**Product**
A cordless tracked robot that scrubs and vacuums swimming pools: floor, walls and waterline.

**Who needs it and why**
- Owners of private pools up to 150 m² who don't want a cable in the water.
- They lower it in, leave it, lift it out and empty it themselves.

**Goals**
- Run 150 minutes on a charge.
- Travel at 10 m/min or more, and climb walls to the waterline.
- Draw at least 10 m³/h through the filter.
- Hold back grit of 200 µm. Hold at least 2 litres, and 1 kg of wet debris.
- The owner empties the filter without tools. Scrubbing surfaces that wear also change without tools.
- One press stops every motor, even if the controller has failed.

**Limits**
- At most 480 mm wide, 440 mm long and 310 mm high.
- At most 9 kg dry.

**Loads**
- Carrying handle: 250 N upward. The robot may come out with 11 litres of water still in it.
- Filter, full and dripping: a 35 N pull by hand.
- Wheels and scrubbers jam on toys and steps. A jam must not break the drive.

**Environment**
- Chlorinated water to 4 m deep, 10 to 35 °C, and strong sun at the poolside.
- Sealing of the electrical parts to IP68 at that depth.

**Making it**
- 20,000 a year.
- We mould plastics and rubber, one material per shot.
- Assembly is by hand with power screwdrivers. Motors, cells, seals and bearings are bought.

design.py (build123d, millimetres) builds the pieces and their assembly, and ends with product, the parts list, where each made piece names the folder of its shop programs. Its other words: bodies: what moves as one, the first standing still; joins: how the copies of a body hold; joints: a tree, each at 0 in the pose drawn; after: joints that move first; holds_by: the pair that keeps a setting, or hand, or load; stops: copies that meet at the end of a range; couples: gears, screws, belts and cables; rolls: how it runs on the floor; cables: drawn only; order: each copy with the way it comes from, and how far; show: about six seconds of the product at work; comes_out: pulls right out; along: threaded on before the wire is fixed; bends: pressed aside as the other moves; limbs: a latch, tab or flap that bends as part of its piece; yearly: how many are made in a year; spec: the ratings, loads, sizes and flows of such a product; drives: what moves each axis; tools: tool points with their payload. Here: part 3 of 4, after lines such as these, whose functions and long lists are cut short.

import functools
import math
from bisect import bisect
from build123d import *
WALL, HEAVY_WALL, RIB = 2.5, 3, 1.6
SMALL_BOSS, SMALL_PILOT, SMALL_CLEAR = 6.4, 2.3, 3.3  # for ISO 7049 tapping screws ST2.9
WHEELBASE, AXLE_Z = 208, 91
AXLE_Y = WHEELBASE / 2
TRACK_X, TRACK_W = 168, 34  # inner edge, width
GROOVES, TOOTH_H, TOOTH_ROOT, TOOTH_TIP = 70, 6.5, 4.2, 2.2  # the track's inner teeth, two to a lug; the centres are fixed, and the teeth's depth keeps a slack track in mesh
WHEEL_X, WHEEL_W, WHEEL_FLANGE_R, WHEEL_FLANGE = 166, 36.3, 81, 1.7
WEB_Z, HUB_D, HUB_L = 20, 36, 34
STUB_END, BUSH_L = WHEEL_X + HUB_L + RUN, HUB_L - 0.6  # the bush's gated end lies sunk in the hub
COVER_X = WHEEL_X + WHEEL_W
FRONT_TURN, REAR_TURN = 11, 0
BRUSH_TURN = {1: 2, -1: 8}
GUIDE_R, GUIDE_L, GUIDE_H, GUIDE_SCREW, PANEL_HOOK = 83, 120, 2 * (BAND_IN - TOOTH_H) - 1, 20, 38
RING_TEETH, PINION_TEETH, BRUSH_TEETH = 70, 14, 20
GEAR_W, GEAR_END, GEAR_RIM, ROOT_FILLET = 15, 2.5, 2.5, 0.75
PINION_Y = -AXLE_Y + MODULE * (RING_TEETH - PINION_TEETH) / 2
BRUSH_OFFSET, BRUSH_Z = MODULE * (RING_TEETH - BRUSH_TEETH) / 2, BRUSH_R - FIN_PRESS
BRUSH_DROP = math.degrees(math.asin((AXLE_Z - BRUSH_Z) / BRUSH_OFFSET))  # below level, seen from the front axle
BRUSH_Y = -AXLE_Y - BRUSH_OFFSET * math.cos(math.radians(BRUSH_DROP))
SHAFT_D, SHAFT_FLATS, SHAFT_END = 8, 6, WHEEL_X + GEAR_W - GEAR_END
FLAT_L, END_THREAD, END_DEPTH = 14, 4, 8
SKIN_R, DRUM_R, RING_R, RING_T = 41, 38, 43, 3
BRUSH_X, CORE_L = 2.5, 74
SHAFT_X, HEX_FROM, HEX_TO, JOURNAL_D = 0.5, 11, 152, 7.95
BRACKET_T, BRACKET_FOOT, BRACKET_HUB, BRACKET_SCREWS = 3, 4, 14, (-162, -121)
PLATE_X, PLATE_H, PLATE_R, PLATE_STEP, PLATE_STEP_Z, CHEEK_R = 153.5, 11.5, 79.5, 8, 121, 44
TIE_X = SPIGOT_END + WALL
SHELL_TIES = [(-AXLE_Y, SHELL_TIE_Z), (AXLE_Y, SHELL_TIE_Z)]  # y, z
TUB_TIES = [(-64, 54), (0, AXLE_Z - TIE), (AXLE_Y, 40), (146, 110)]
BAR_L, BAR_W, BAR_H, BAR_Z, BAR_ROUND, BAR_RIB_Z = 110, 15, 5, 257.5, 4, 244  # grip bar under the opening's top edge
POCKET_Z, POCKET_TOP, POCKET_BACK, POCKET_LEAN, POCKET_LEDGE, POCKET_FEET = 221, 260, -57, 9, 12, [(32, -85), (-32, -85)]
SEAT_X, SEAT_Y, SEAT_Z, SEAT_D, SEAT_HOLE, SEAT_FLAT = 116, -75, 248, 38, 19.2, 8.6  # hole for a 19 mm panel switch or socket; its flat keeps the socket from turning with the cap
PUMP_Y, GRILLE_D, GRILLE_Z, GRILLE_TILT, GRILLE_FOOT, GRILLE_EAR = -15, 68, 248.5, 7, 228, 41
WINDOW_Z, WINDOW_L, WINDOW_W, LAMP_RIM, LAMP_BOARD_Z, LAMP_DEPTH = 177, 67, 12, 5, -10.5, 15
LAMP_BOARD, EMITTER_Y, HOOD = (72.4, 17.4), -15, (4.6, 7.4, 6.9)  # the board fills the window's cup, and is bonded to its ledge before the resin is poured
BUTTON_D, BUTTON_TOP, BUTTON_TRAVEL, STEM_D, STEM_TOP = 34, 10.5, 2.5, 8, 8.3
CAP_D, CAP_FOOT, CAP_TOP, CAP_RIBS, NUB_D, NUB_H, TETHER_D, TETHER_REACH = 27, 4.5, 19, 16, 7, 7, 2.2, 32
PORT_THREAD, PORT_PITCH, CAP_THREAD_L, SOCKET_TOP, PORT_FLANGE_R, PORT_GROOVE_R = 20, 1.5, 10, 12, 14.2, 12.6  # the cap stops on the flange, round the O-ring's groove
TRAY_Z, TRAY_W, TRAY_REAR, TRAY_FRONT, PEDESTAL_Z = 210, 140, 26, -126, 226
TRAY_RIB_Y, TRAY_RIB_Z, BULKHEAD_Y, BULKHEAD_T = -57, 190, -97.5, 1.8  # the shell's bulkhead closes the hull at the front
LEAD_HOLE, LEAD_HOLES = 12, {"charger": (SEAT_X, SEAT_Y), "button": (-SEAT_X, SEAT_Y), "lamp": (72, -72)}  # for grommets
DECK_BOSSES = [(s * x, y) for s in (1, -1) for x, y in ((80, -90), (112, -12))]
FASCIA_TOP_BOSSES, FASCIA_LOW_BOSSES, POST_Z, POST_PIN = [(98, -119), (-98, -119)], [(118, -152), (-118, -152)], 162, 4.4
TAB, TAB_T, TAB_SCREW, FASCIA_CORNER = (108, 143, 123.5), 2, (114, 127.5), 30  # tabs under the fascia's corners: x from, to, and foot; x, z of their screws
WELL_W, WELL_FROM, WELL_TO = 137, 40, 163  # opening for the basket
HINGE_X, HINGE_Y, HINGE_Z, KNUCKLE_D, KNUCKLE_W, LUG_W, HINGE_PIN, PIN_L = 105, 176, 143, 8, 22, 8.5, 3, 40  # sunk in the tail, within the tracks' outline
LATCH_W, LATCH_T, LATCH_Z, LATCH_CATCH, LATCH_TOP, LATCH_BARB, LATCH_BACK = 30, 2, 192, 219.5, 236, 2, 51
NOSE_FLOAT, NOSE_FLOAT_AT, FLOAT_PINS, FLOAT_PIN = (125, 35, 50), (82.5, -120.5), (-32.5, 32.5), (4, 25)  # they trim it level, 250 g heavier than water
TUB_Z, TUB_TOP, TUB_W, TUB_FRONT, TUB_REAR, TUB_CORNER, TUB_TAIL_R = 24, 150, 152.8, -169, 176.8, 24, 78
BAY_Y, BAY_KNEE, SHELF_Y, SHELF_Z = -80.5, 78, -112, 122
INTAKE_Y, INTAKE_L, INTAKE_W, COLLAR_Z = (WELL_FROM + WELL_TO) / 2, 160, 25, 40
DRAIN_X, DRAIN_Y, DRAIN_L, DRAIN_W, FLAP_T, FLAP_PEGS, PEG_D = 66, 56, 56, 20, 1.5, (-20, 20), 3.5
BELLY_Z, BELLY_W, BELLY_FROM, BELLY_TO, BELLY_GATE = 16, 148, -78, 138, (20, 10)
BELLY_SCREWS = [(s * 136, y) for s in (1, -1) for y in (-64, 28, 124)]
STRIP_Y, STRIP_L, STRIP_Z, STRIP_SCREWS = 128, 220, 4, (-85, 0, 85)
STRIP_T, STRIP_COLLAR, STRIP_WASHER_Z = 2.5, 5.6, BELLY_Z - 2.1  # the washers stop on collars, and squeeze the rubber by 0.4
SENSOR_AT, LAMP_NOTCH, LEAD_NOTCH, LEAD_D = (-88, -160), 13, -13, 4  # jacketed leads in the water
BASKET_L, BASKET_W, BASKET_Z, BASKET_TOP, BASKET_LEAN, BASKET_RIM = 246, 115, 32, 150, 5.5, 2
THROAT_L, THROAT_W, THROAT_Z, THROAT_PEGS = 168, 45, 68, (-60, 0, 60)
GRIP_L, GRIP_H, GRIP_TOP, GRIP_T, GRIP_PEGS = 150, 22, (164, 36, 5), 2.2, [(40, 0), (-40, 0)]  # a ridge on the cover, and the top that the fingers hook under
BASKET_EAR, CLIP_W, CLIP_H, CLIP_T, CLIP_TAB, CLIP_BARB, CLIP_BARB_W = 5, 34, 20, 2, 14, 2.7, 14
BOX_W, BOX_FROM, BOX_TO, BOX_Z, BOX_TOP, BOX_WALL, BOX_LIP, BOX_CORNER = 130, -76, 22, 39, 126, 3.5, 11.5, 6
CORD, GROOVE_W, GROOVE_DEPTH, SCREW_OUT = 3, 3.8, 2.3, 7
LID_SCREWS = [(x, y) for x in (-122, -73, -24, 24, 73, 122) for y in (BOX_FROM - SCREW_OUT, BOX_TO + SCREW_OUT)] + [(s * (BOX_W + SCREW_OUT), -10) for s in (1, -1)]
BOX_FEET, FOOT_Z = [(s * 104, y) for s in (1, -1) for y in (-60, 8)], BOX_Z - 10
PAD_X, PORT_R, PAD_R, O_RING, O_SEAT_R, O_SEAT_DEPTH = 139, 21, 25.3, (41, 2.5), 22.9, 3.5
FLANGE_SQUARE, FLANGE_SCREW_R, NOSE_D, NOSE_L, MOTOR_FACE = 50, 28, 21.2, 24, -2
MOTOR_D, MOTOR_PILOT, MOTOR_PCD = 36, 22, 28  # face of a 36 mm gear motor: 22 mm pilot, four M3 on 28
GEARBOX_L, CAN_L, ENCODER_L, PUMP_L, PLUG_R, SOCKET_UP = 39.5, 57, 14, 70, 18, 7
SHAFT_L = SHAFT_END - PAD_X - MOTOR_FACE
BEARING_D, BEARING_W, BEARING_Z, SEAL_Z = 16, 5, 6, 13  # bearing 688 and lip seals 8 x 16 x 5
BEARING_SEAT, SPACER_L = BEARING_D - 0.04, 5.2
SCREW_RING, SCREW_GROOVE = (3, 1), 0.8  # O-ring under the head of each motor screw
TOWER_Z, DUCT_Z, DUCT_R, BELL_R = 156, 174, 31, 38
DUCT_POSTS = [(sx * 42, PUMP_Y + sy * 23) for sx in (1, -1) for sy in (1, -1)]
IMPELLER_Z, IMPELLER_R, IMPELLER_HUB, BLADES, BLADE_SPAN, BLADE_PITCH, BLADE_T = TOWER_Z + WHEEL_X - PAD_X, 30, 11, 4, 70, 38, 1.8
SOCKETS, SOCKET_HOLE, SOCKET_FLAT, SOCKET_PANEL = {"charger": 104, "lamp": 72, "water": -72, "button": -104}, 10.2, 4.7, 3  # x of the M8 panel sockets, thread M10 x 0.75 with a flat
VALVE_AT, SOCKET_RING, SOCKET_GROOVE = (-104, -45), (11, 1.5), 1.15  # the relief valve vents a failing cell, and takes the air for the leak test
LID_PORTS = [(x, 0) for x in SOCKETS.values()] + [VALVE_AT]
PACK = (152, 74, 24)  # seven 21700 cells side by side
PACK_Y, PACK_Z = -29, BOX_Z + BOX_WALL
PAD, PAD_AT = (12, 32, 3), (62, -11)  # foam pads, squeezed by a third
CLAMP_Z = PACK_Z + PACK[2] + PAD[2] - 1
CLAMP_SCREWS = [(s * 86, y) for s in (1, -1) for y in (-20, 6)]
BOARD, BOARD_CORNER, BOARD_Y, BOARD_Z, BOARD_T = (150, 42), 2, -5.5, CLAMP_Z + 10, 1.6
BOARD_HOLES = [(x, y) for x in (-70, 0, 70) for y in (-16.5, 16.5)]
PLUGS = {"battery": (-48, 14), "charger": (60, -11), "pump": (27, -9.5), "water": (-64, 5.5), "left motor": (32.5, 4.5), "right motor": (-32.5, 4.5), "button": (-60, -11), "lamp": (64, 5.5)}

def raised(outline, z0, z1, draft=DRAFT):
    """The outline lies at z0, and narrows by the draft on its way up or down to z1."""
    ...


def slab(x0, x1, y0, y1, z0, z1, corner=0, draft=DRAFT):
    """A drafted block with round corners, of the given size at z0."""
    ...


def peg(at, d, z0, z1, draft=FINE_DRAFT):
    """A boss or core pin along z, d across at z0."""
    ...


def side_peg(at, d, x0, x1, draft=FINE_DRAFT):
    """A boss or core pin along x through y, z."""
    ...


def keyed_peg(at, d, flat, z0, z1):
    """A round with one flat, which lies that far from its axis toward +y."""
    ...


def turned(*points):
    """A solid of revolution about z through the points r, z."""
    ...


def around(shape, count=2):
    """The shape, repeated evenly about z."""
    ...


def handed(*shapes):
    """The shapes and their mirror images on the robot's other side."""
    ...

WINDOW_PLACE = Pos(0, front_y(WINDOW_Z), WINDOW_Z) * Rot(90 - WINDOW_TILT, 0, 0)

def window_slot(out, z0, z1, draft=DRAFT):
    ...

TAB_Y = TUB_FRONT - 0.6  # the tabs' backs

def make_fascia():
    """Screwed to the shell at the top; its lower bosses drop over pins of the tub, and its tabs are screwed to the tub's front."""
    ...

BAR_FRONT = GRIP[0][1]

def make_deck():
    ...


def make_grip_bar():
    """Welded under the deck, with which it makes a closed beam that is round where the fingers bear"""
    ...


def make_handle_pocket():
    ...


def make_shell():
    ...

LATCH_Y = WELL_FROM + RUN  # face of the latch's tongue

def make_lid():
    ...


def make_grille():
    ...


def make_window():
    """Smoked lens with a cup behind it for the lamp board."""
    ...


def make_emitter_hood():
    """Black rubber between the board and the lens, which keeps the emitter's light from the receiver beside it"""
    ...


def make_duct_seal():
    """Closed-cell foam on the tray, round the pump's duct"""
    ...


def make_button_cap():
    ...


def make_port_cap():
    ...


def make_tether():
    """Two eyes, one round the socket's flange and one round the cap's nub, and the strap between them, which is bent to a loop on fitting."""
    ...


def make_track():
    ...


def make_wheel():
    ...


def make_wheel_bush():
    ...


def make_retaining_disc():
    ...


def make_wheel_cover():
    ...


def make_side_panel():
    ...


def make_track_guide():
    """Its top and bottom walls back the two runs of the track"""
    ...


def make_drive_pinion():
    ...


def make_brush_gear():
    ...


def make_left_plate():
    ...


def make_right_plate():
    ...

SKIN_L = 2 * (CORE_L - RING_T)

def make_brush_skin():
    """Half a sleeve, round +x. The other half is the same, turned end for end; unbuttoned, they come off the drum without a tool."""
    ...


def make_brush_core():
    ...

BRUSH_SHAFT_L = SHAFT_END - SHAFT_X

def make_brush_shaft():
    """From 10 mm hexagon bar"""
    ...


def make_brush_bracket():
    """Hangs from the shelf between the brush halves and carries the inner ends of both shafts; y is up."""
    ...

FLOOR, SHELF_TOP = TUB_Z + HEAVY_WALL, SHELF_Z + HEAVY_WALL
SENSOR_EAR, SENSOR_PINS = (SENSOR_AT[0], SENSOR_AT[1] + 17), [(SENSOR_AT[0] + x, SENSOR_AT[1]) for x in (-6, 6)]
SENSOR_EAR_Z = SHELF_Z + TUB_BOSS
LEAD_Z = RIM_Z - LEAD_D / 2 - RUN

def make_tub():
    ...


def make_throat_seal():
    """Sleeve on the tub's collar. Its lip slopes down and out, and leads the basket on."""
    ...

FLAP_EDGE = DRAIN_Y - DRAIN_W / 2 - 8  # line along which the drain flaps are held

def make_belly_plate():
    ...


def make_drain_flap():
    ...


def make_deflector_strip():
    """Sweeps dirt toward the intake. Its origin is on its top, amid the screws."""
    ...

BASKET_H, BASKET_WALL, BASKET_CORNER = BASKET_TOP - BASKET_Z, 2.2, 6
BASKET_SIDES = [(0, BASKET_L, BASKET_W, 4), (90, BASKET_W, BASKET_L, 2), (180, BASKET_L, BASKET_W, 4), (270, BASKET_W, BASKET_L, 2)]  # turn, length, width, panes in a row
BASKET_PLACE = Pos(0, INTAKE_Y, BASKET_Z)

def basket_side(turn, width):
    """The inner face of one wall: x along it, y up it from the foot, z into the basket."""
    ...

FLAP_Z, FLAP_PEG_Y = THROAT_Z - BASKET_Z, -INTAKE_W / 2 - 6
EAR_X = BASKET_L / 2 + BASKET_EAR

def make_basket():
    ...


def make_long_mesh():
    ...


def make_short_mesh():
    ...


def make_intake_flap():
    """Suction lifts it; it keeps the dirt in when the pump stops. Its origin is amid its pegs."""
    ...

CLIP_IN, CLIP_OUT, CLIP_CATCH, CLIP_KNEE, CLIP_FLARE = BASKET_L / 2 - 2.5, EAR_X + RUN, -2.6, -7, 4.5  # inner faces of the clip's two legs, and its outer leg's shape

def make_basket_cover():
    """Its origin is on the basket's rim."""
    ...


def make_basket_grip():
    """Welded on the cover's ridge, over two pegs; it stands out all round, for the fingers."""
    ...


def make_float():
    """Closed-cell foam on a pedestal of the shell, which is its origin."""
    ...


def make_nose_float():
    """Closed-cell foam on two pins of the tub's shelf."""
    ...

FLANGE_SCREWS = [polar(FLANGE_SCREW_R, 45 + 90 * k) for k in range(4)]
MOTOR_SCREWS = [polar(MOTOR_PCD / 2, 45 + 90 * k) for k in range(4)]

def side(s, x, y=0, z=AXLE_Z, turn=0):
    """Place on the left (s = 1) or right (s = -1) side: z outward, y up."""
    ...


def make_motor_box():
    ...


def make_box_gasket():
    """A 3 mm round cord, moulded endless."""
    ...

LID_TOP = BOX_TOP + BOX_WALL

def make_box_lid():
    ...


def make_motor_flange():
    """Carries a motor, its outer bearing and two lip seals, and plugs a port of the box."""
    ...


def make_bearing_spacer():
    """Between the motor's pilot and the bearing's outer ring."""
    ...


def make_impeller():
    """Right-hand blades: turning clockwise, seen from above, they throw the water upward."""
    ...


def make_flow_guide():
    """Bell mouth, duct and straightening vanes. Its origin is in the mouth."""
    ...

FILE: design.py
def make_battery_clamp():
    """Holds the pack down and carries the main board. Its origin is on the pack, under the board's middle."""
    with BuildPart() as clamp:
        add(slab(-92, 92, -BOARD[1] / 2 - 1, BOARD[1] / 2 + 1, 0, WALL, 5, 0))
        add([peg(at, SMALL_BOSS - 0.2, WALL, BOARD_Z - CLAMP_Z) for at in BOARD_HOLES])
        add([slab(-70, 70, y - RIB / 2, y + RIB / 2, WALL, WALL + 3) for y in (-16.5, 16.5)])
        add([peg(at, SMALL_PILOT, BOARD_Z - CLAMP_Z, 1.4) for at in BOARD_HOLES] + [peg((x, y - BOARD_Y), SMALL_CLEAR, 0, WALL, 0) for x, y in CLAMP_SCREWS], mode=Mode.SUBTRACT)
        add(handed(slab(10, 60, -10, 10, 0, WALL, 5, 0)), mode=Mode.SUBTRACT)
    return clamp.part.solid()


def make_battery_pad():
    with BuildPart() as pad:
        with BuildSketch():
            RectangleRounded(*PAD[:2], 2)
        extrude(amount=PAD[2])
    return pad.part.solid()


def make_main_board():
    with BuildPart() as board:
        with BuildSketch():
            RectangleRounded(*BOARD, BOARD_CORNER)
            with Locations(*BOARD_HOLES):
                Circle(1.6, mode=Mode.SUBTRACT)
        extrude(amount=BOARD_T)
    return board.part.solid()

def make_lamp_board():
    with BuildPart() as board:
        with BuildSketch():
            SlotOverall(*LAMP_BOARD, rotation=90)
        extrude(amount=BOARD_T)
    return board.part.solid()


# ---------------------------------------------------------------- bought pieces


def pan_screw(d, length, head, height, point):
    with BuildPart() as screw:
        add(turned((0, -length), (d / 2 - 0.4 * point, -length), (d / 2, point - length), (d / 2, 0), (head / 2, 0), (head / 2, 0.55 * height), (0.32 * head, height), (0, height)))
        with BuildSketch(Plane.XY.offset(height)):
            Rectangle(d, d / 5)
            Rectangle(d / 5, d)
        extrude(amount=-height / 2, mode=Mode.SUBTRACT)
    return screw.part.solid()


def make_screw():
    return pan_screw(4.2, 13, 8, 3.5, 3.4)


def make_small_screw():
    return pan_screw(2.9, 9.5, 5.5, 2.4, 2.3)


def make_motor_screw():
    with BuildPart() as screw:
        add(pan_screw(3, 10, 6, 2.4, 0.4))
        add(ring(3, 5.3, SCREW_GROOVE), mode=Mode.SUBTRACT)
    return screw.part.solid()


def make_shaft_screw():
    return pan_screw(4, 8, 8, 3.1, 0.5)


def ring(inner, outer, height, edge=0.0):
    with BuildPart() as part:
        with BuildSketch():
            Circle(outer / 2)
            if inner:
                Circle(inner / 2, mode=Mode.SUBTRACT)
        extrude(amount=height)
        if edge:
            chamfer(part.edges().filter_by(GeomType.CIRCLE).group_by(SortBy.RADIUS)[-1], edge)
    return part.part.solid()


def make_hinge_pin():
    with BuildPart() as pin:
        add(ring(0, HINGE_PIN, PIN_L, 0.3))
        with BuildSketch(Plane.XY.offset(PIN_L - 0.4)):
            with PolarLocations(HINGE_PIN / 2 - 0.1, 12):
                RegularPolygon(0.2, 4)  # knurl in the outer lug
        extrude(amount=-5)
    return pin.part.solid()


def o_ring(bore, cord):
    return Solid.make_torus((bore + cord) / 2, cord / 2)


def make_lip_seal():
    """A pressure seal, with a short lip on a steel-backed web. The open side with the spring faces the water, at +z; a dust lip faces the other way."""
    r, out, w = SHAFT_D / 2, BEARING_D / 2, BEARING_W
    with BuildPart() as seal:
        add(turned((out - 0.3, 0), (out, 0.5), (out, w), (out - 1, w), (out - 1.1, 2), (r + 1.6, 2), (r + 1.8, 3), (r + 1.5, 3.8), (r + 0.8, 3.8), (r, 3), (r + 0.6, 1.4), (r + 0.1, 0.3), (r + 0.4, 0)))
    return seal.part.solid()


FLANGED_BORE = 8  # shaft diameter
FLANGED_OD = 10  # housing bore
FLANGED_L = 10  # length in all, flange included
FLANGED_FLANGE = 15  # flange diameter
FLANGED_T = 1  # flange thickness
FLANGED_CH = 0.8  # length of the lead-in outside


def make_flanged_bush():
    with BuildPart() as bush:
        with Locations((0, 0, FLANGED_T - FLANGED_L)):
            Cylinder(FLANGED_OD / 2, FLANGED_L, align=(Align.CENTER, Align.CENTER, Align.MIN))
        chamfer(bush.edges().filter_by(GeomType.CIRCLE).sort_by(Axis.Z)[0], FLANGED_CH, FLANGED_CH * math.tan(math.radians(30)), reference=bush.faces().filter_by(GeomType.CYLINDER)[0])
        Cylinder(FLANGED_FLANGE / 2, FLANGED_T, align=(Align.CENTER, Align.CENTER, Align.MIN))
        Cylinder(FLANGED_BORE / 2, 3 * FLANGED_L, mode=Mode.SUBTRACT)
        rims = bush.edges().filter_by(GeomType.CIRCLE)
        chamfer(rims.group_by(Axis.Z)[-1].sort_by(SortBy.RADIUS)[0], 0.3 * FLANGED_T)
        fillet(rims.group_by(Axis.Z)[-1].sort_by(SortBy.RADIUS)[-1], 0.2 * FLANGED_T)
    return bush.part


def motor_case(sections, socket):
    """The front face lies on z = 0; sections give the diameter and length of each part behind it, socket its width and height."""
    with BuildPart() as case:
        add(peg((0, 0), MOTOR_PILOT, 0, 2.5, 0))
        z = 0
        for d, length in sections:
            add(Pos(0, 0, z - length) * ring(0, d, length, 0.5))
            z -= length
        add(slab(8, PLUG_R, -socket[0] / 2, socket[0] / 2, z + SOCKET_UP - socket[1] / 2, z + SOCKET_UP + socket[1] / 2, 0, 0))  # keyed socket for its lead
        add([peg(at, 3, 0, -7, 0) for at in MOTOR_SCREWS] + [peg((0, 0), SHAFT_D + 0.2, 2.5, -7.2, 0)], mode=Mode.SUBTRACT)
    return case.part.solid()


def make_track_motor():
    return motor_case([(MOTOR_D, GEARBOX_L), (MOTOR_D - 0.2, CAN_L), (MOTOR_D - 4, ENCODER_L)], (5, 13))


def make_pump_motor():
    return motor_case([(MOTOR_D, 8), (MOTOR_D - 0.6, PUMP_L - 24), (MOTOR_D - 4, 16)], (12, 6))


def make_motor_shaft():
    with BuildPart() as shaft:
        add(Pos(0, 0, -7) * ring(0, SHAFT_D, SHAFT_L + 7, 0.6))
        with Locations((0, 0, SHAFT_L)), PolarLocations((SHAFT_FLATS + SHAFT_D) / 2, 2):
            Box(SHAFT_D, 2 * SHAFT_D, 2 * FLAT_L, mode=Mode.SUBTRACT)
        add(peg((0, 0), END_THREAD, SHAFT_L, SHAFT_L - END_DEPTH, 0), mode=Mode.SUBTRACT)
    return shaft.part.solid()


def make_battery():
    length, width, height = PACK
    with BuildPart() as pack:
        Box(length, width, height, align=(Align.CENTER, Align.CENTER, Align.MIN))
        fillet(pack.edges().filter_by(Axis.Y), 8)
    return pack.part.solid()


def hexagon(flats, z0, z1):
    with BuildSketch() as outline:
        RegularPolygon(flats / 2, 6, major_radius=False)
    return raised(outline.sketch, z0, z1, 0)


def nut(thread, flats, height):
    with BuildPart() as part:
        add(hexagon(flats, 0, -height))
        add(peg((0, 0), thread, 0, -height, 0), mode=Mode.SUBTRACT)
    return part.part.solid()


def lid_fitting(shank, head):
    """What a socket and the valve share: a shank with a flat, and a flange with a groove for the O-ring."""
    inner, outer = SOCKET_RING[0] / 2, SOCKET_RING[0] / 2 + 1.9
    return [keyed_peg((0, 0), 10, SOCKET_FLAT - 0.1, 0, -shank), turned((0, 0), (inner, 0), (inner, SOCKET_GROOVE), (outer, SOCKET_GROOVE), (outer, 0), (8.5, 0), (8.5, head - 0.4), (8.1, head), (0, head))]


def make_box_socket():
    with BuildPart() as socket:
        add(lid_fitting(12, 3))
        add(peg((0, 0), 8, 3, -4, 0), mode=Mode.SUBTRACT)
    return socket.part.solid()


def make_relief_valve():
    """Water presses it shut."""
    with BuildPart() as valve:
        add(lid_fitting(9, 8))
        add([peg((0, 0), 6, -9, 2, 0), *around(side_peg((0, 5.5), 3, 5, 9, 0), 4)], mode=Mode.SUBTRACT)
    return valve.part.solid()


def make_grommet():
    r, hole, half = LEAD_D / 2, LEAD_HOLE / 2, WALL / 2
    with BuildPart() as grommet:
        add(turned((r, -half - 1.5), (hole + 2, -half - 1.5), (hole + 2, -half), (hole, -half), (hole, half), (hole + 1, half), (hole - 1, half + 2.5), (r, half + 2.5)))
    return grommet.part.solid()


PLUG_TOP = 32


def make_lead_plug():
    """Moulded onto its lead; its origin is on the socket's seat."""
    with BuildPart() as plug:
        add(turned((LEAD_D / 2, -3.5), (3.6, -3.5), (4, -3.1), (4, 3), (5, 3), (5, 9), (4.3, 9), (4.3, 10), (4.9, 10), (4.7, 24), (3.2, PLUG_TOP), (LEAD_D / 2, PLUG_TOP)))
    return plug.part.solid()


def make_switch():
    with BuildPart() as switch:
        add(turned((0, -26), (8, -26), (8.5, -14), (9.5, -14), (9.5, 0), (11, 0), (11, 1.4), (10.4, 2), (STEM_D / 2 + 0.1, 2), (STEM_D / 2 + 0.1, -3 - BUTTON_TRAVEL), (0, -3 - BUTTON_TRAVEL)))
    return switch.part.solid()


def make_switch_stem():
    return ring(0, STEM_D, STEM_TOP + 3, 0.4)


SOCKET_SEAT = 3


def make_socket():
    top = SOCKET_TOP
    with BuildPart() as socket:
        add([peg((0, 0), 16.6, -14, -26, 2), keyed_peg((0, 0), 19, SEAT_FLAT - 0.1, 0, -14)])
        add(turned((0, 0), (PORT_FLANGE_R, 0), (PORT_FLANGE_R, CAP_FOOT), (PORT_GROOVE_R, CAP_FOOT), (PORT_GROOVE_R, SOCKET_SEAT), (PORT_THREAD / 2, SOCKET_SEAT), (PORT_THREAD / 2, top), (7, top), (7, 5), (0, 5)))
        add(around(peg((3, 0), 2, 5, top - 2, 0)) + [slab(-1, 1, 5.5, 7.5, 5, top, 0, 0)])  # two pins and a key
    return socket.part.solid()


def make_water_sensor():
    x, y = SENSOR_AT
    ear = SENSOR_EAR[1] - y
    with BuildPart() as sensor:
        add([slab(-12, 12, -4.5, 11, 0, 10.5, 3, 0), slab(-4.5, 4.5, 8, ear + 4.5, 8, 10.5, 2, 0)])
        add([peg((px - x, 0), 4, 0, -HEAVY_WALL - 2, 0) for px, _ in SENSOR_PINS])
        add(peg((0, ear), SMALL_CLEAR, 8, 10.5, 0), mode=Mode.SUBTRACT)
    return sensor.part.solid()


def make_potting():
    """Resin poured into the window's cup behind the lamp board, round its lead."""
    with BuildPart() as resin:
        add(window_slot(LAMP_RIM - 2, -LAMP_DEPTH, LAMP_BOARD_Z))
    return resin.part.solid()


# ---------------------------------------------------------------- where things go

SIDES = (1, -1)  # left, right
GROOVE_ANGLE = 360 / GROOVES
WHEELS = [(s, y, turn * GROOVE_ANGLE) for s in SIDES for y, turn in ((-AXLE_Y, FRONT_TURN), (AXLE_Y, REAR_TURN))]


def mesh_turn(teeth, toward):
    """The turn that sets a tooth into a gap of the ring, for a gear that lies at that angle from the axle."""
    nearest_gap = -toward % GROOVE_ANGLE - GROOVE_ANGLE / 2
    return toward + nearest_gap * RING_TEETH / teeth


def on_pinion(s, x):
    return side(s, x, PINION_Y, turn=mesh_turn(PINION_TEETH, 90 - 90 * s))


def on_brush(s, x):
    return side(s, x, BRUSH_Y, BRUSH_Z, mesh_turn(BRUSH_TEETH, -90 - s * (90 - BRUSH_DROP)) + BRUSH_TURN[s] * 360 / BRUSH_TEETH)


def up(at, z):
    return Pos(*at, z)


def under(at, z):
    return Pos(*at, z) * Rot(180, 0, 0)


FLANGES = [side(s, PAD_X, PINION_Y, turn=90 - 90 * s) for s in SIDES] + [Pos(0, PUMP_Y, TOWER_Z)]
ROTORS = [on_pinion(s, PAD_X) for s in SIDES] + [FLANGES[2]]
PORT, BUTTON = Pos(SEAT_X, SEAT_Y, SEAT_Z), Pos(-SEAT_X, SEAT_Y, SEAT_Z)

# The screws, by the step that drives them
SCREWS = {
    "box lid": [up(at, LID_TOP) for at in LID_SCREWS],
    "flow guide": [up(at, DUCT_Z + WALL) for at in DUCT_POSTS],
    "box": [under(at, FOOT_Z - WALL) for at in BOX_FEET],
    "belly": [under(at, TUB_Z - WALL) for at in BELLY_SCREWS],
    "bracket": [under((0, y), SHELF_Z - BRACKET_FOOT) for y in BRACKET_SCREWS],
    "deck": [under(at, PEDESTAL_Z - WALL) for at in DECK_BOSSES],
    "fascia top": [under(at, TRAY_Z - WALL) for at in FASCIA_TOP_BOSSES],
    **{("plate", s): [side(s, TIE_X, *at) for at in TUB_TIES] for s in SIDES},
    **{("shell", s): [side(s, TIE_X, *at) for at in SHELL_TIES] for s in SIDES},
    **{("guide", s): [side(s, TIE_X + WALL, 0, AXLE_Z + z) for z in (GUIDE_SCREW, -GUIDE_SCREW)] for s in SIDES},
    **{("discs", s): [side(s, STUB_END + WALL, y) for y in (-AXLE_Y, AXLE_Y)] for s in SIDES},
}
SMALL_SCREWS = {
    **{("flange", k): [place * up(at, HEAVY_WALL) for at in FLANGE_SCREWS] for k, place in enumerate(FLANGES)},
    "clamp": [up(at, CLAMP_Z + WALL) for at in CLAMP_SCREWS],
    "board": [up((x, BOARD_Y + y), BOARD_Z + BOARD_T) for x, y in BOARD_HOLES],
    "strip": [under((x, STRIP_Y + 2), STRIP_WASHER_Z - 0.8) for x in STRIP_SCREWS],
    "sensor": [up(SENSOR_EAR, SENSOR_EAR_Z + WALL)],
    "grille": [under((s * GRILLE_EAR, PUMP_Y), GRILLE_FOOT) for s in SIDES],
    "pocket": [under(at, TRAY_Z - WALL) for at in POCKET_FEET],
    "tabs": [Pos(s * TAB_SCREW[0], TAB_Y - TAB_T - 0.05, TAB_SCREW[1]) * Rot(90, 0, 0) for s in SIDES],
}

if __name__ == "__main__":
    track, wheel, wheel_bush, disc, cover = make_track(), make_wheel(), make_wheel_bush(), make_retaining_disc(), make_wheel_cover()
    panel, guide, pinion, brush_gear = make_side_panel(), make_track_guide(), make_drive_pinion(), make_brush_gear()
    skin, core, brush_shaft, shaft_bush = make_brush_skin(), make_brush_core(), make_brush_shaft(), make_flanged_bush()
    flange, track_motor, shaft, seal, flange_ring = make_motor_flange(), make_track_motor(), make_motor_shaft(), make_lip_seal(), o_ring(*O_RING)
    inner_ring, outer_ring = ring(SHAFT_D, 10.6, BEARING_W), ring(11, BEARING_D, BEARING_W, 0.3)
    drain_flap, foam, long_mesh, short_mesh = make_drain_flap(), make_float(), make_long_mesh(), make_short_mesh()
    box_socket, socket_nut, lead_plug, panel_nut, pin = make_box_socket(), nut(10, 12, 2.5), make_lead_plug(), nut(19, 22, 3), make_hinge_pin()
    nose_float, spacer, pad, screw_ring, washer = make_nose_float(), make_bearing_spacer(), make_battery_pad(), o_ring(*SCREW_RING), ring(3.2, 9, 0.8)
    grommet, socket_ring = make_grommet(), o_ring(*SOCKET_RING)
    screw, small_screw, motor_screw, shaft_screw = make_screw(), make_small_screw(), make_motor_screw(), make_shaft_screw()
    assembly = Compound(children=[
        Location() * make_tub(),  # Chassis tub-1
        Location() * make_shell(),  # Upper shell-1
        Location() * make_fascia(),  # Fascia-1
        Location() * make_deck(),  # Top deck-1
        Pos(0, BAR_FRONT + BAR_W / 2, BAR_Z) * make_grip_bar(),  # Grip bar-1
        *[up(at, TRAY_Z - WALL / 2) * grommet for at in LEAD_HOLES.values()],  # Grommet
        Pos(0, PUMP_Y, TRAY_Z) * make_duct_seal(),  # Duct seal-1
        Location() * make_handle_pocket(),  # Handle pocket-1
        Location() * make_lid(),  # Filter lid-1
        *[side(s, HINGE_X - PIN_L / 2, HINGE_Y, HINGE_Z) * pin for s in SIDES],  # Hinge pin
        Pos(0, PUMP_Y, 0) * make_grille(),  # Outlet grille-1
        WINDOW_PLACE * make_window(),  # Window-1
        WINDOW_PLACE * Pos(0, 0, LAMP_BOARD_Z) * make_lamp_board(),  # Lamp board-1
        WINDOW_PLACE * Pos(0, EMITTER_Y, LAMP_BOARD_Z + BOARD_T) * make_emitter_hood(),  # Emitter hood-1
        WINDOW_PLACE * make_potting(),  # Potting-1
        BUTTON * make_switch(),  # Power switch-1
        BUTTON * Pos(0, 0, -3) * make_switch_stem(),  # Power switch stem-1
        BUTTON * make_button_cap(),  # Button cap-1
        PORT * make_socket(),  # Charging socket-1
        PORT * Pos(0, 0, SOCKET_SEAT + 0.75) * o_ring(PORT_THREAD, 2),  # Cap seal-1
        PORT * Pos(0, 0, CAP_FOOT) * make_port_cap(),  # Port cap-1
        PORT * make_tether(),  # Tether-1
        *[place * Pos(0, 0, -WALL) * panel_nut for place in (PORT, BUTTON)],  # Panel nut
        *[Pos(x, y, TRAY_Z) * Rot(0, 0, 180 * (x < 0)) * foam for x, y in DECK_BOSSES[1::2]],  # Float
        *[up((s * NOSE_FLOAT_AT[0], NOSE_FLOAT_AT[1]), SHELF_TOP) * nose_float for s in SIDES],  # Nose float
        side(1, PLATE_X) * make_left_plate(),  # Left side plate-1
        side(-1, PLATE_X) * make_right_plate(),  # Right side plate-1
        *[side(s, TIE_X) * guide for s in SIDES],  # Track guide
        *[side(s, COVER_X) * panel for s in SIDES],  # Side panel
        *[side(s, TRACK_X) * track for s in SIDES],  # Track
        *[side(s, WHEEL_X, y, turn=turn) * wheel for s, y, turn in WHEELS],  # Wheel
        *[side(s, WHEEL_X, y, turn=turn) * wheel_bush for s, y, turn in WHEELS],  # Wheel bush
        *[side(s, COVER_X, y, turn=turn) * cover for s, y, turn in WHEELS],  # Wheel cover
        *[side(s, STUB_END, y) * disc for s, y, _ in WHEELS],  # Retaining disc
        *[on_pinion(s, WHEEL_X) * pinion for s in SIDES],  # Drive pinion
        *[on_brush(s, WHEEL_X) * brush_gear for s in SIDES],  # Brush gear
        *[on_brush(s, SHAFT_X) * brush_shaft for s in SIDES],  # Brush shaft
        *[on_brush(s, x) * Rot(turn, 0, 0) * core for s in SIDES for x, turn in ((BRUSH_X, 0), (BRUSH_X + 2 * CORE_L, 180))],  # Brush core
        *[on_brush(s, BRUSH_X + RING_T + z) * Rot(0, turn, 0) * skin for s in SIDES for z, turn in ((0, 0), (SKIN_L, 180))],  # Brush skin
        *[side(s, PLATE_X, BRUSH_Y, BRUSH_Z) * Rot(180, 0, 0) * shaft_bush for s in SIDES],  # Brush bush
        side(1, 0, BRUSH_Y, BRUSH_Z) * make_brush_bracket(),  # Brush bracket-1
        Location() * make_belly_plate(),  # Belly plate-1
        *[Pos(s * DRAIN_X, FLAP_EDGE, TUB_Z - FLAP_T) * drain_flap for s in SIDES],  # Drain flap
        Pos(0, STRIP_Y + 2, BELLY_Z) * make_deflector_strip(),  # Deflector strip-1
        *[under((x, STRIP_Y + 2), STRIP_WASHER_Z) * washer for x in STRIP_SCREWS],  # Strip washer
        up(SENSOR_AT, SHELF_TOP) * make_water_sensor(),  # Water sensor-1
        Location() * make_throat_seal(),  # Throat seal-1
        BASKET_PLACE * make_basket(),  # Filter basket-1
        *[BASKET_PLACE * basket_side(turn, width) * long_mesh for turn, _, width, _ in BASKET_SIDES[::2]],  # Long filter mesh
        *[BASKET_PLACE * basket_side(turn, width) * short_mesh for turn, _, width, _ in BASKET_SIDES[1::2]],  # Short filter mesh
        BASKET_PLACE * Pos(0, FLAP_PEG_Y, FLAP_Z) * make_intake_flap(),  # Intake flap-1
        BASKET_PLACE * Pos(0, 0, BASKET_H) * make_basket_cover(),  # Basket cover-1
        BASKET_PLACE * Pos(0, 0, BASKET_H + GRIP_H) * make_basket_grip(),  # Basket grip-1
        Location() * make_motor_box(),  # Motor box-1
        Pos(0, (BOX_FROM + BOX_TO) / 2, BOX_TOP - GROOVE_DEPTH / 2) * make_box_gasket(),  # Box gasket-1
        Location() * make_box_lid(),  # Box lid-1
        *[up((x, 0), LID_TOP) * box_socket for x in SOCKETS.values()],  # Box socket
        up(VALVE_AT, LID_TOP) * make_relief_valve(),  # Relief valve-1
        *[up(at, LID_TOP + SOCKET_GROOVE / 2) * socket_ring for at in LID_PORTS],  # Socket O-ring
        *[up(at, LID_TOP - SOCKET_PANEL) * socket_nut for at in LID_PORTS],  # Socket nut
        *[up((x, 0), LID_TOP) * lead_plug for x in SOCKETS.values()],  # Lead plug
        Pos(0, PACK_Y, PACK_Z) * make_battery(),  # Battery-1
        *[up((s * PAD_AT[0], PAD_AT[1]), CLAMP_Z - PAD[2]) * pad for s in SIDES],  # Battery pad
        Pos(0, BOARD_Y, CLAMP_Z) * make_battery_clamp(),  # Battery clamp-1
        Pos(0, BOARD_Y, BOARD_Z) * make_main_board(),  # Main board-1
        *[place * flange for place in FLANGES],  # Motor flange
        *[place * Pos(0, 0, O_RING[1] / 2 - O_SEAT_DEPTH) * flange_ring for place in FLANGES],  # Flange O-ring
        *[place * Pos(0, 0, BEARING_Z) * outer_ring for place in FLANGES],  # Bearing outer ring
        *[place * Pos(0, 0, BEARING_Z) * inner_ring for place in ROTORS],  # Bearing inner ring
        *[place * Pos(0, 0, BEARING_Z - SPACER_L) * spacer for place in FLANGES],  # Bearing spacer
        *[place * Pos(0, 0, SEAL_Z + k * BEARING_W) * seal for place in FLANGES for k in (0, 1)],  # Shaft seal
        *[place * Pos(0, 0, MOTOR_FACE) * track_motor for place in FLANGES[:2]],  # Track motor
        *[place * Pos(0, 0, MOTOR_FACE) * shaft for place in ROTORS[:2]],  # Track motor shaft
        FLANGES[2] * Pos(0, 0, MOTOR_FACE) * make_pump_motor(),  # Pump motor-1
        ROTORS[2] * Pos(0, 0, MOTOR_FACE) * shaft,  # Pump motor shaft-1
        Pos(0, PUMP_Y, IMPELLER_Z) * make_impeller(),  # Impeller-1
        Pos(0, PUMP_Y, DUCT_Z) * make_flow_guide(),  # Flow guide-1
        *[place * up(at, HEAVY_WALL) * motor_screw for place in FLANGES for at in MOTOR_SCREWS],  # Motor screw
        *[place * up(at, HEAVY_WALL + SCREW_GROOVE / 2) * screw_ring for place in FLANGES for at in MOTOR_SCREWS],  # Screw O-ring
        *[place * shaft_screw for place in [on(s, WHEEL_X + GEAR_W) for on in (on_pinion, on_brush) for s in SIDES] + [Pos(0, PUMP_Y, IMPELLER_Z + GEAR_W)]],  # Shaft screw, thread lock
        *[place * screw for places in SCREWS.values() for place in places],  # Screw
        *[place * small_screw for places in SMALL_SCREWS.values() for place in places],  # Small screw
    ])


# ---------------------------------------------------------------- the product

NAVY, BLUE, GREY, DARK, BLACK, WHITE = (f"{colour} plastic" for colour in ("#1f1e58", "#4a6198", "#8a8990", "#26262a", "#141414", "#ececea"))
UP, DOWN, FRONT, BACK = [0, 0, 1], [0, 0, -1], [0, -1, 0], [0, 1, 0]
NAMES = {1: "left", -1: "right"}
TRACK_MOTOR = "planetary gear motor 36 mm, 24 V, 130 rpm, 1.5 N m, 51:1, Hall encoder, stainless shaft 8 x 41.5 with two flats"
PUMP_MOTOR = "brushless motor 36 x 70, 24 V, 35 W, 2800 rpm, 0.12 N m, built-in driver and Hall encoder, stainless shaft 8 x 41.5 with two flats and a ground ceramic seal track"
SEALING_SCREW = "self-sealing pan head screw M3 x 10, with O-ring 3 x 1 and thread lock patch"
SWITCH = "sealed push switch 19 mm, momentary, IP68, 36 V 1 A, with lead"
STAINLESS = {"material": "stainless steel 316", "finish": "stainless steel"}


def made(name, material, finish, **more):
    return {name: {"folder": name.lower().replace(" ", "_"), "material": material, "finish": finish, **more}}


def thread(male, d, pitch, z0, z1, at=(0, 0)):
    return {"male": male, "d": d, "pitch": pitch, "from": [*at, z0], "to": [*at, z1]}


def copies(name, *numbers):
    return [f"{name}-{n}" for n in numbers]


def driven(name, table, step):
    """The copies of a screw that one step drives."""
    first = sum(len(table[key]) for key in list(table)[:list(table).index(step)])
    return copies(name, *range(first + 1, first + len(table[step]) + 1))


def put(names, way=None, travel=30, **more):
    return {"put": [names] if isinstance(names, str) else names, **({"from": list(way), "travel": travel} if way else {}), **more}


def screws(step, way):
    return put(driven("Screw", SCREWS, step), way, 20)


def small_screws(step, way):
    return put(driven("Small screw", SMALL_SCREWS, step), way, 15)


def motor_unit(k, motor, out):
    back, n, four = [-v for v in out], k + 1, range(4 * k + 1, 4 * k + 5)
    return {"group": f"motor {n}", "steps": [
        put(f"Motor flange-{n}"), put([f"Bearing outer ring-{n}", f"Bearing inner ring-{n}"], back, 20), put(f"Bearing spacer-{n}", back, 20), put(motor, back, 50),
        put(copies("Motor screw", *four) + copies("Screw O-ring", *four), out, 35), put(f"Shaft seal-{2 * k + 1}", out, 30), put(f"Shaft seal-{2 * k + 2}", out, 30), put(f"Flange O-ring-{n}", back, 125)]}


def side_steps(s):
    n, out, back = 1 + (s < 0), [s, 0, 0], [-s, 0, 0]
    return [
        {"group": f"brush {n}", "steps": [put(f"Brush shaft-{n}"), put(f"Brush core-{2 * n - 1}", back, 80), put(f"Brush core-{2 * n}", out, 110),
                                          put(f"Brush skin-{2 * n - 1}", on_brush(s, 0).x_axis.direction, 50), put(f"Brush skin-{2 * n}", -on_brush(s, 0).x_axis.direction, 50)]},
        put(f"@brush {n}", out, 170),
        {"group": f"plate {n}", "steps": [put(f"{NAMES[s].title()} side plate-1"), put(f"Brush bush-{n}", back, 15)]},
        put(f"@plate {n}", out, 40), screws(("plate", s), out), put(f"Track guide-{n}", out, 45), screws(("guide", s), out),
        put([f"Drive pinion-{n}", f"Brush gear-{n}"], out, 40), put(copies("Shaft screw, thread lock", n, n + 2), out, 25)]


def wheel_steps(s):
    n, out, back = 1 + (s < 0), [s, 0, 0], [-s, 0, 0]
    pair = (2 * n - 1, 2 * n)
    return [
        screws(("shell", s), out),
        *[{"group": f"wheel {k}", "steps": [put(f"Wheel-{k}"), put(f"Wheel bush-{k}", back, 40)]} for k in pair],
        put([f"@wheel {k}" for k in pair], out, 45), put(f"Track-{n}", out, 40),
        put(copies("Retaining disc", *pair), out, 10), screws(("discs", s), out), put(copies("Wheel cover", *pair), out, 30), put(f"Side panel-{n}", out, 50)]


def lead(d, colour, *points):
    return {"d": d, "finish": f"{colour} rubber", "through": [["frame", list(at), list(way)] for at, way in points]}


def into_plug(name, dx=0, dy=0):
    x, y = PLUGS[name]
    return [((x + dx, BOARD_Y + y + dy, BOARD_Z + BOARD_T + rise), DOWN) for rise in (4, 0)]


def into_socket(name):
    """Over the top from the front, and down into the lead's plug."""
    return [((SOCKETS[name], -16, LID_TOP + PLUG_TOP + 22), BACK), ((SOCKETS[name], 0, LID_TOP + PLUG_TOP + 6), DOWN), ((SOCKETS[name], 0, LID_TOP - 4), DOWN)]


def down_from_tray(name, *start):
    """Through its grommet, and in a loop to its socket, which a hand reaches through the filter well."""
    x, y = LEAD_HOLES[name]
    return lead(LEAD_D, "black", *start, ((x, y, TRAY_Z - 6), DOWN), ((x, y, 160), DOWN), ((x, y + 17, 143), BACK), (((3 * x + SOCKETS[name]) / 4, y + 34, 160), UP), *into_socket(name))


def deck_lead(name):
    return down_from_tray(name, ((*LEAD_HOLES[name], SEAT_Z - 26), DOWN))

def lamp_lead():
    """Over the tray's apron, so that it stays with the top and crosses no joint of the hull."""
    x, y = LEAD_HOLES["lamp"]
    start = [((WINDOW_PLACE * Pos(0, 0, z)).position, WINDOW_IN) for z in (LAMP_BOARD_Z, -LAMP_DEPTH - 3)]
    return down_from_tray("lamp", *start, ((10, -129, 176), (0.7, 0, 0.7)), ((x - 14, -133, 200), (0.4, 0, 1)), ((x - 8, -118, 216), (0.1, 1, 0.1)), ((x - 4, y - 14, 228), (0.2, 1, 0)), ((x, y, TRAY_Z + 4), DOWN))


def water_lead():
    """Along the shelf and through the notch under the hull's seat, so that it stays with the tub."""
    (x, y), notch = SENSOR_AT, LEAD_NOTCH
    return lead(LEAD_D, "black", ((x, y + 2, SHELF_TOP + 10.5), UP), ((x + 14, y + 4, 150), (1, 0.1, 0)), ((notch - 16, y + 10, LEAD_Z + 1), (1, 0.2, -0.1)), ((notch, y + 28, LEAD_Z), BACK), ((notch, BULKHEAD_Y, LEAD_Z), BACK),
                ((notch, BULKHEAD_Y + 13, LEAD_Z + 13), UP), ((notch - 16, -76, 156), (-1, 0.4, 0)), ((-60, -58, 146), (-0.8, 1, 0)), ((SOCKETS["water"], -41, 162), UP), *into_socket("water"))


def pigtail(name, *points):
    """From a socket in the box's lid to the board, long enough to be plugged in with the lid laid open behind the box."""
    return lead(3, "grey", ((SOCKETS[name], 0, LID_TOP - 12), DOWN), *points, *into_plug(name))


def looped_pigtail(s, name):
    return pigtail(name, ((s * 112, 5, 106), (s, 0, -0.3)), ((s * 122, -8, 104), (0, -1, 0)), ((s * 109, -21, 100), (-s, 0, -0.1)), ((s * 72, -18, 96), (-s, 0.1, 0)))


def folded_pigtail(s, name):
    return pigtail(name, ((s * 60, 4, 108), (-s, 0.3, 0.1)), ((s * 16, 12, 117), (-s, 0, 0)), ((s * 6, 12, 107.5), DOWN), ((s * 16, 12, 98), (s, 0, 0)), ((s * 52, 1, 97), (s, -0.1, 0)))


def track_leads(s):
    """Two cores for the motor and four for its encoder, 2 mm apart."""
    plug, x = f"{NAMES[s]} motor", s * (PAD_X + MOTOR_FACE - GEARBOX_L - CAN_L - ENCODER_L + SOCKET_UP)
    y, colours = BOARD_Y + PLUGS[plug][1] - 14, ("red", "black", "orange", "grey", "yellow", "green")
    return [lead(1.4, colour, ((x + 5 - 2 * k, PINION_Y + PLUG_R, AXLE_Z), BACK), ((x + s * 2 + 5 - 2 * k, y, AXLE_Z + 2), BACK), *into_plug(plug, dx=5 - 2 * k)) for k, colour in enumerate(colours)]


def pump_leads():
    """Supply, return, speed and tacho, 2.5 mm apart, in a loop that lets the box's lid lift."""
    z, x = TOWER_Z + MOTOR_FACE - PUMP_L + SOCKET_UP, PLUGS["pump"][0]
    loop = [(PLUG_R, z, (1, 0, 0)), (PLUG_R + 6, z + 6, UP), (PLUG_R + 6, 110, UP), (PLUG_R + 14, 118, (1, 0, 0)), (70, 118, (1, 0, 0)), (77, 111, DOWN), (70, 104, (-1, 0, 0)), (x + 8, 104, (-1, 0, 0)), (x, 96, DOWN)]
    return [lead(1.6, colour, *[((at, PUMP_Y + 2.5 * (k - 1.5), height), way) for at, height, way in loop], *into_plug("pump", dy=2.5 * (k - 1.5))) for k, colour in enumerate(("red", "black", "blue", "white"))]


WINDOW_OUT = list(WINDOW_PLACE.z_axis.direction)
WINDOW_IN = [-v for v in WINDOW_OUT]
MESHES = copies("Long filter mesh", 1, 2) + copies("Short filter mesh", 1, 2)
WHEEL_JOINTS = [f"{NAMES[s]} {'front' if y < 0 else 'rear'} wheel" for s, y, _ in WHEELS]
MOTOR_THREADS = [thread(False, 3, 0.5, 0, -7, at) for at in MOTOR_SCREWS]
SHAFT_THREAD = [thread(False, END_THREAD, 0.7, SHAFT_L, SHAFT_L - END_DEPTH)]
LID_OPEN, BASKET_LIFT, LATCH_PRESS, FLAP_OPEN, CLIP_OPEN = 90, 150, 6, 70, 9
CLIP_SPAN = (EAR_X - CLIP_BARB - 0.2, WELL_W)

product = {
    "name": "Cordless tracked pool cleaner robot",
    "yearly": 20000,
    "pieces": {
        **made("Chassis tub", "ABS", DARK), **made("Upper shell", "ASA", NAVY), **made("Fascia", "ASA", NAVY), **made("Top deck", "ASA", BLUE),
        **made("Handle pocket", "ASA", BLUE), **made("Outlet grille", "ASA", "#33477a plastic"), **made("Filter lid", "PC", "#20222e plastic"), **made("Window", "PC", "#2c2c30 plastic"),
        **made("Button cap", "PC", "#c4c6d0 plastic"), **made("Port cap", "PC", "clear", threads=[thread(False, PORT_THREAD, PORT_PITCH, 0, CAP_THREAD_L)]), **made("Tether", "TPU", "#d4d8e2 rubber", set=True),
        **made("Grip bar", "ASA", BLUE), **made("Duct seal", "foam", "black foam"), **made("Emitter hood", "rubber EPDM", "black rubber"), **made("Throat seal", "rubber EPDM", "black rubber"),
        **made("Float", "foam", "white foam"), **made("Nose float", "foam", "white foam"), **made("Left side plate", "ASA", GREY), **made("Right side plate", "ASA", GREY), **made("Track guide", "acetal (POM)", BLACK),
        **made("Side panel", "ASA", BLUE), **made("Wheel cover", "ASA", BLUE), **made("Track", "rubber EPDM", "#b2b2b8 rubber"), **made("Wheel", "PP-GF30", DARK),
        **made("Wheel bush", "acetal (POM)", WHITE), **made("Retaining disc", "PP-GF30", DARK), **made("Drive pinion", "acetal (POM)", WHITE), **made("Brush gear", "acetal (POM)", WHITE),
        **made("Brush shaft", "stainless steel 316", "stainless steel", threads=[thread(False, END_THREAD, 0.7, BRUSH_SHAFT_L, BRUSH_SHAFT_L - END_DEPTH)]),
        **made("Brush core", "ASA", "#d8d8dc plastic"), **made("Brush skin", "rubber EPDM", "black rubber"), **made("Brush bracket", "acetal (POM)", BLACK),
        **made("Belly plate", "ABS", "#45464e plastic"), **made("Drain flap", "rubber EPDM", "black rubber"), **made("Deflector strip", "rubber EPDM", "black rubber"),
        **made("Filter basket", "PP", "#b8bcc0 plastic"), **made("Basket cover", "PP", "#b8bcc0 plastic"), **made("Basket grip", "PP", "#b8bcc0 plastic"), **made("Intake flap", "silicone", "white rubber"),
        **made("Long filter mesh", "fabric", "white fabric"), **made("Short filter mesh", "fabric", "white fabric"),
        **made("Motor box", "PC-ABS", BLACK), **made("Box lid", "PC-ABS", BLACK), **made("Box gasket", "silicone", "#c8502c rubber"), **made("Motor flange", "PP-GF30", "#55575c plastic"),
        **made("Bearing spacer", "acetal (POM)", WHITE), **made("Battery pad", "foam", "black foam"),
        **made("Battery clamp", "ABS", GREY), **made("Impeller", "PP-GF30", BLACK), **made("Flow guide", "ABS", BLACK), **made("Main board", "FR4", "green"), **made("Lamp board", "FR4", "green"),
        "Track motor": {"bought": TRACK_MOTOR, "material": "steel", "finish": "zinc steel", "grams": 409, "threads": MOTOR_THREADS},
        "Track motor shaft": {"bought": TRACK_MOTOR, **STAINLESS, "grams": 19, "threads": SHAFT_THREAD},
        "Pump motor": {"bought": PUMP_MOTOR, "material": "steel", "finish": "blackened steel", "grams": 300, "threads": MOTOR_THREADS},
        "Pump motor shaft": {"bought": PUMP_MOTOR, **STAINLESS, "grams": 19, "threads": SHAFT_THREAD},
        "Bearing outer ring": {"bought": "BEARING 688"}, "Bearing inner ring": {"bought": "BEARING 688"},
        # The room between each pair of seals is packed with silicone grease
        "Shaft seal": {"bought": "rotary pressure shaft seal 8 x 16 x 5, short lip, FKM, stainless spring, 5 bar at 3000 rpm", "material": "rubber FKM", "finish": "brown rubber", "grams": 1.8},
        "Flange O-ring": {"bought": "ORING 41x2.5", "material": "rubber EPDM"}, "Cap seal": {"bought": "ORING 20x2", "material": "rubber EPDM"}, "Socket O-ring": {"bought": "ORING 11x1.5", "material": "rubber EPDM"},
        "Grommet": {"bought": "split grommet for a 12 mm hole, 2.5 mm panel and 4 mm cable", "material": "rubber EPDM", "finish": "black rubber", "grams": 1},
        "Brush bush": {"bought": "flanged plain bush 8 x 10 x 10, flange 15, plastic", "material": "filled pa6 with solid lubricant", "finish": "dark grey plastic", "grams": 0.55},
        "Battery": {"bought": "lithium-ion battery pack 7S1P 21700, 25.2 V 5.0 Ah, with protection board and thermistor", "material": "PVC sleeve", "finish": "#2f6fc0 plastic", "grams": 540},
        # The sockets differ in their pins (charger and button 3, water sensor 4, lamp 6), so that no plug fits another within its reach; listed as one
        "Box socket": {"bought": "sealed panel socket M8 with pigtail and keyed shank, IP68, 30 V 3 A, stainless", **STAINLESS, "grams": 9, "threads": [thread(True, 10, 0.75, 0, -12), thread(False, 8, 1, 3, -4)]},
        "Relief valve": {"bought": "one-way pressure relief valve M10 x 0.75 for battery cases, opens at 0.3 bar, IP68, stainless", **STAINLESS, "grams": 11, "threads": [thread(True, 10, 0.75, 0, -9)]},
        "Socket nut": {"bought": "panel nut M10 x 0.75, stainless", **STAINLESS, "grams": 1, "threads": [thread(False, 10, 0.75, 0, -2.5)]},
        "Lead plug": {"bought": "moulded cable plug M8, IP68, 30 V 3 A, with stainless screw ring", "material": "TPU", "finish": BLACK, "grams": 5, "threads": [thread(True, 8, 1, 3, -3.5)]},
        "Power switch": {"bought": SWITCH, "material": "PA6", "finish": BLACK, "grams": 16, "threads": [thread(True, 19, 1, 0, -14)]},
        "Power switch stem": {"bought": SWITCH, "material": "PC", "finish": BLACK, "grams": 1},
        "Charging socket": {"bought": "sealed panel socket 19 mm with keyed shank, 2 pins, IP68, 30 V 5 A, with lead", "material": "PA6", "finish": BLACK, "grams": 18,
                            "threads": [thread(True, 19, 1, 0, -14), thread(True, PORT_THREAD, PORT_PITCH, SOCKET_TOP, SOCKET_SEAT)]},
        "Panel nut": {"bought": "panel nut M19 x 1, nylon", "material": "PA6", "finish": BLACK, "grams": 1, "threads": [thread(False, 19, 1, 0, -3)]},
        "Water sensor": {"bought": "water sensor, potted, two stainless electrodes, IP68, with lead", "material": "ABS", "finish": "#9a9aa8 plastic", "grams": 9},
        "Potting": {"bought": "polyurethane potting resin", "material": "resin", "finish": BLACK, "grams": 7},
        "Hinge pin": {"bought": "knurled hinge pin 3 x 40, stainless", **STAINLESS, "grams": 2.2}, "Strip washer": {"bought": "large washer ISO7093 M3, 9 x 0.8, stainless", **STAINLESS, "grams": 0.35},
        "Screw": {"bought": "TAPPING 4.2x13", **STAINLESS}, "Small screw": {"bought": "TAPPING 2.9x9.5", **STAINLESS},
        "Motor screw": {"bought": SEALING_SCREW, **STAINLESS, "grams": 0.9, "threads": [thread(True, 3, 0.5, 0, -10)]}, "Screw O-ring": {"bought": SEALING_SCREW, "material": "rubber EPDM", "finish": "black rubber", "grams": 0.01},
        "Shaft screw, thread lock": {"bought": "ISO7045 M4x8", **STAINLESS},
    },
    "bodies": {
        "frame": ["Chassis tub-1"],
        **{name: [f"Wheel-{k}", f"Wheel bush-{k}", f"Wheel cover-{k}"] for k, name in enumerate(WHEEL_JOINTS, 1)},
        **{f"{NAMES[s]} pinion": [f"Drive pinion-{n}", f"Track motor shaft-{n}", f"Bearing inner ring-{n}", f"Shaft screw, thread lock-{n}"] for n, s in enumerate(SIDES, 1)},
        **{f"{NAMES[s]} brush": [f"Brush shaft-{n}", f"Brush gear-{n}", f"Shaft screw, thread lock-{n + 2}", *copies("Brush core", 2 * n - 1, 2 * n), *copies("Brush skin", 2 * n - 1, 2 * n)] for n, s in enumerate(SIDES, 1)},
        "impeller": ["Impeller-1", "Pump motor shaft-1", "Bearing inner ring-3", "Shaft screw, thread lock-5"],
        "lid": ["Filter lid-1"],
        "basket": ["Filter basket-1", "Basket cover-1", "Basket grip-1", "Intake flap-1", *MESHES],
        "button": ["Power switch stem-1", "Button cap-1"],
    },
    "joins": [
        *[[f"Wheel bush-{k}", f"Wheel-{k}", "press"] for k in range(1, 5)], *[[f"Wheel cover-{k}", f"Wheel-{k}", "snap"] for k in range(1, 5)],
        *[[f"Side panel-{n}", f"Track guide-{n}", "snap"] for n in (1, 2)], *[[f"Float-{n}", "Upper shell-1", "press"] for n in (1, 2)], *[[f"Nose float-{n}", "Chassis tub-1", "press"] for n in (1, 2)],
        *[[f"Brush core-{k}", f"Brush shaft-{(k + 1) // 2}", "press"] for k in range(1, 5)], *[[f"Brush skin-{k + 1}", f"Brush skin-{k}", "snap"] for k in (1, 3)],
        *[[f"Brush skin-{k + half}", f"Brush core-{k + end}", "clamp"] for k in (1, 3) for half in (0, 1) for end in (0, 1)],
        ["Brush bush-1", "Left side plate-1", "press"], ["Brush bush-2", "Right side plate-1", "press"],
        *[[f"{name}-{n}", f"Motor flange-{n}", "press"] for name in ("Bearing outer ring", "Flange O-ring") for n in (1, 2, 3)], *[[f"Shaft seal-{k}", f"Motor flange-{(k + 1) // 2}", "press"] for k in range(1, 7)],
        *[[f"Bearing inner ring-{n}", shaft, "press"] for n, shaft in enumerate(("Track motor shaft-1", "Track motor shaft-2", "Pump motor shaft-1"), 1)],
        *[[f"Hinge pin-{n}", "Upper shell-1", "press"] for n in (1, 2)], ["Button cap-1", "Power switch stem-1", "glue"], ["Tether-1", "Charging socket-1", "press"],
        *[[f"Battery pad-{n}", "Battery clamp-1", "glue"] for n in (1, 2)], ["Window-1", "Fascia-1", "glue"], ["Potting-1", "Window-1", "glue"], ["Lamp board-1", "Potting-1", "glue"],
        ["Lamp board-1", "Window-1", "glue"], ["Emitter hood-1", "Lamp board-1", "glue"], ["Duct seal-1", "Upper shell-1", "glue"], ["Throat seal-1", "Chassis tub-1", "glue"],
        ["Grip bar-1", "Top deck-1", "weld"], ["Basket grip-1", "Basket cover-1", "weld"],
        *[[mesh, "Filter basket-1", "weld"] for mesh in MESHES],  # the frame is melted into the weave, and the polyester itself stays solid
        ["Filter basket-1", "Intake flap-1", "stake"], ["Basket cover-1", "Filter basket-1", "snap"],
    ],
    "joints": [
        *[{"name": name, "type": "hinge", "on": "frame", "moves": name, "at": [s * (WHEEL_X + HUB_L / 2), y, AXLE_Z], "axis": [1, 0, 0]} for name, (s, y, _) in zip(WHEEL_JOINTS, WHEELS)],
        *[{"name": f"{NAMES[s]} pinion", "type": "hinge", "on": "frame", "moves": f"{NAMES[s]} pinion", "at": [s * PAD_X, PINION_Y, AXLE_Z], "axis": [1, 0, 0]} for s in SIDES],
        *[{"name": f"{NAMES[s]} brush", "type": "hinge", "on": "frame", "moves": f"{NAMES[s]} brush", "at": [s * (BRUSH_X + CORE_L), BRUSH_Y, BRUSH_Z], "axis": [1, 0, 0]} for s in SIDES],
        {"name": "impeller", "type": "hinge", "on": "frame", "moves": "impeller", "at": [0, PUMP_Y, TOWER_Z], "axis": DOWN},
        {"name": "lid", "type": "hinge", "on": "frame", "moves": "lid", "at": [0, HINGE_Y, HINGE_Z], "axis": [-1, 0, 0], "range": [0, LID_OPEN], "after": {"latch": LATCH_PRESS}, "holds_by": "hand"},
        {"name": "basket", "type": "slide", "on": "frame", "moves": "basket", "at": [0, INTAKE_Y, BASKET_Z], "axis": UP, "range": [0, BASKET_LIFT], "after": {"latch": LATCH_PRESS, "lid": LID_OPEN}, "comes_out": True, "holds_by": "hand"},
        {"name": "button", "type": "slide", "on": "frame", "moves": "button", "at": [-SEAT_X, SEAT_Y, SEAT_Z], "axis": DOWN, "range": [0, BUTTON_TRAVEL], "holds_by": ["Power switch-1", "Power switch stem-1"]},
    ],
    "stops": [{"joint": "lid", "at": LID_OPEN, "between": ["Filter lid-1", "Upper shell-1"]}],
    "limbs": [
        {"name": "latch", "of": "Filter lid-1", "box": [[-LATCH_W / 2 - 0.3, WELL_FROM - 3, LATCH_Z + 3], [LATCH_W / 2 + 0.3, WELL_FROM + 4.5, 245]], "at": [0, LATCH_Y + 1.8, LATCH_Z + 3], "axis": [-1, 0, 0], "range": [0, LATCH_PRESS]},
        *[{"name": f"{NAMES[s]} clip", "of": "Basket cover-1", "box": [[min(s * x for x in CLIP_SPAN), -CLIP_W / 2 - 1, -CLIP_TAB - 1], [max(s * x for x in CLIP_SPAN), CLIP_W / 2 + 1, CLIP_H - 3]],
           "at": [s * (CLIP_OUT + 1), INTAKE_Y, BASKET_TOP + CLIP_H - 3], "axis": [0, -s, 0], "range": [0, CLIP_OPEN]} for s in SIDES],
        {"name": "intake flap", "of": "Intake flap-1", "box": [[-INTAKE_L / 2 - 5, 5, -1], [INTAKE_L / 2 + 5, INTAKE_W + 12, 3]], "at": [0, INTAKE_Y + FLAP_PEG_Y + 5, THROAT_Z + FLAP_T], "axis": [1, 0, 0], "range": [0, FLAP_OPEN]},
    ],
    "bends": [["Throat seal-1", "Filter basket-1"]],
    "couples": [couple for n, s in enumerate(SIDES, 1) for couple in (
        {"follows": f"{NAMES[s]} pinion", "drive": f"{NAMES[s]} front wheel", "ratio": RING_TEETH / PINION_TEETH, "between": [f"Drive pinion-{n}", f"Wheel-{2 * n - 1}"]},
        {"follows": f"{NAMES[s]} brush", "drive": f"{NAMES[s]} front wheel", "ratio": RING_TEETH / BRUSH_TEETH, "between": [f"Brush gear-{n}", f"Wheel-{2 * n - 1}"]},
        {"follows": f"{NAMES[s]} rear wheel", "drive": f"{NAMES[s]} front wheel", "between": [f"Wheel-{2 * n}", f"Wheel-{2 * n - 1}"], "belt": f"Track-{n}"})],
    # 1.5 N m x 5 x 0.9 at the wheel; 132 degrees a second is 11 m/min on the track's pitch line
    "drives": [
        *[{"joint": f"{NAMES[s]} front wheel", "by": [f"Track motor-{n}", f"Track motor shaft-{n}"], "rated": 6.7, "peak": 10, "speed": 132, "brake": False} for n, s in enumerate(SIDES, 1)],
        {"joint": "impeller", "by": ["Pump motor-1", "Pump motor shaft-1"], "rated": 0.12, "peak": 0.25, "speed": 16800, "brake": False},
    ],
    "tools": [{"on": "Filter basket-1", "at": [0, INTAKE_Y + 35, BASKET_Z + BASKET_WALL], "payload_kg": 1}],
    "rolls": {"along": [0, -1, 0], "wheels": [[name, f"Wheel-{k}"] for k, name in enumerate(WHEEL_JOINTS, 1)], "driven_by": "left front wheel"},
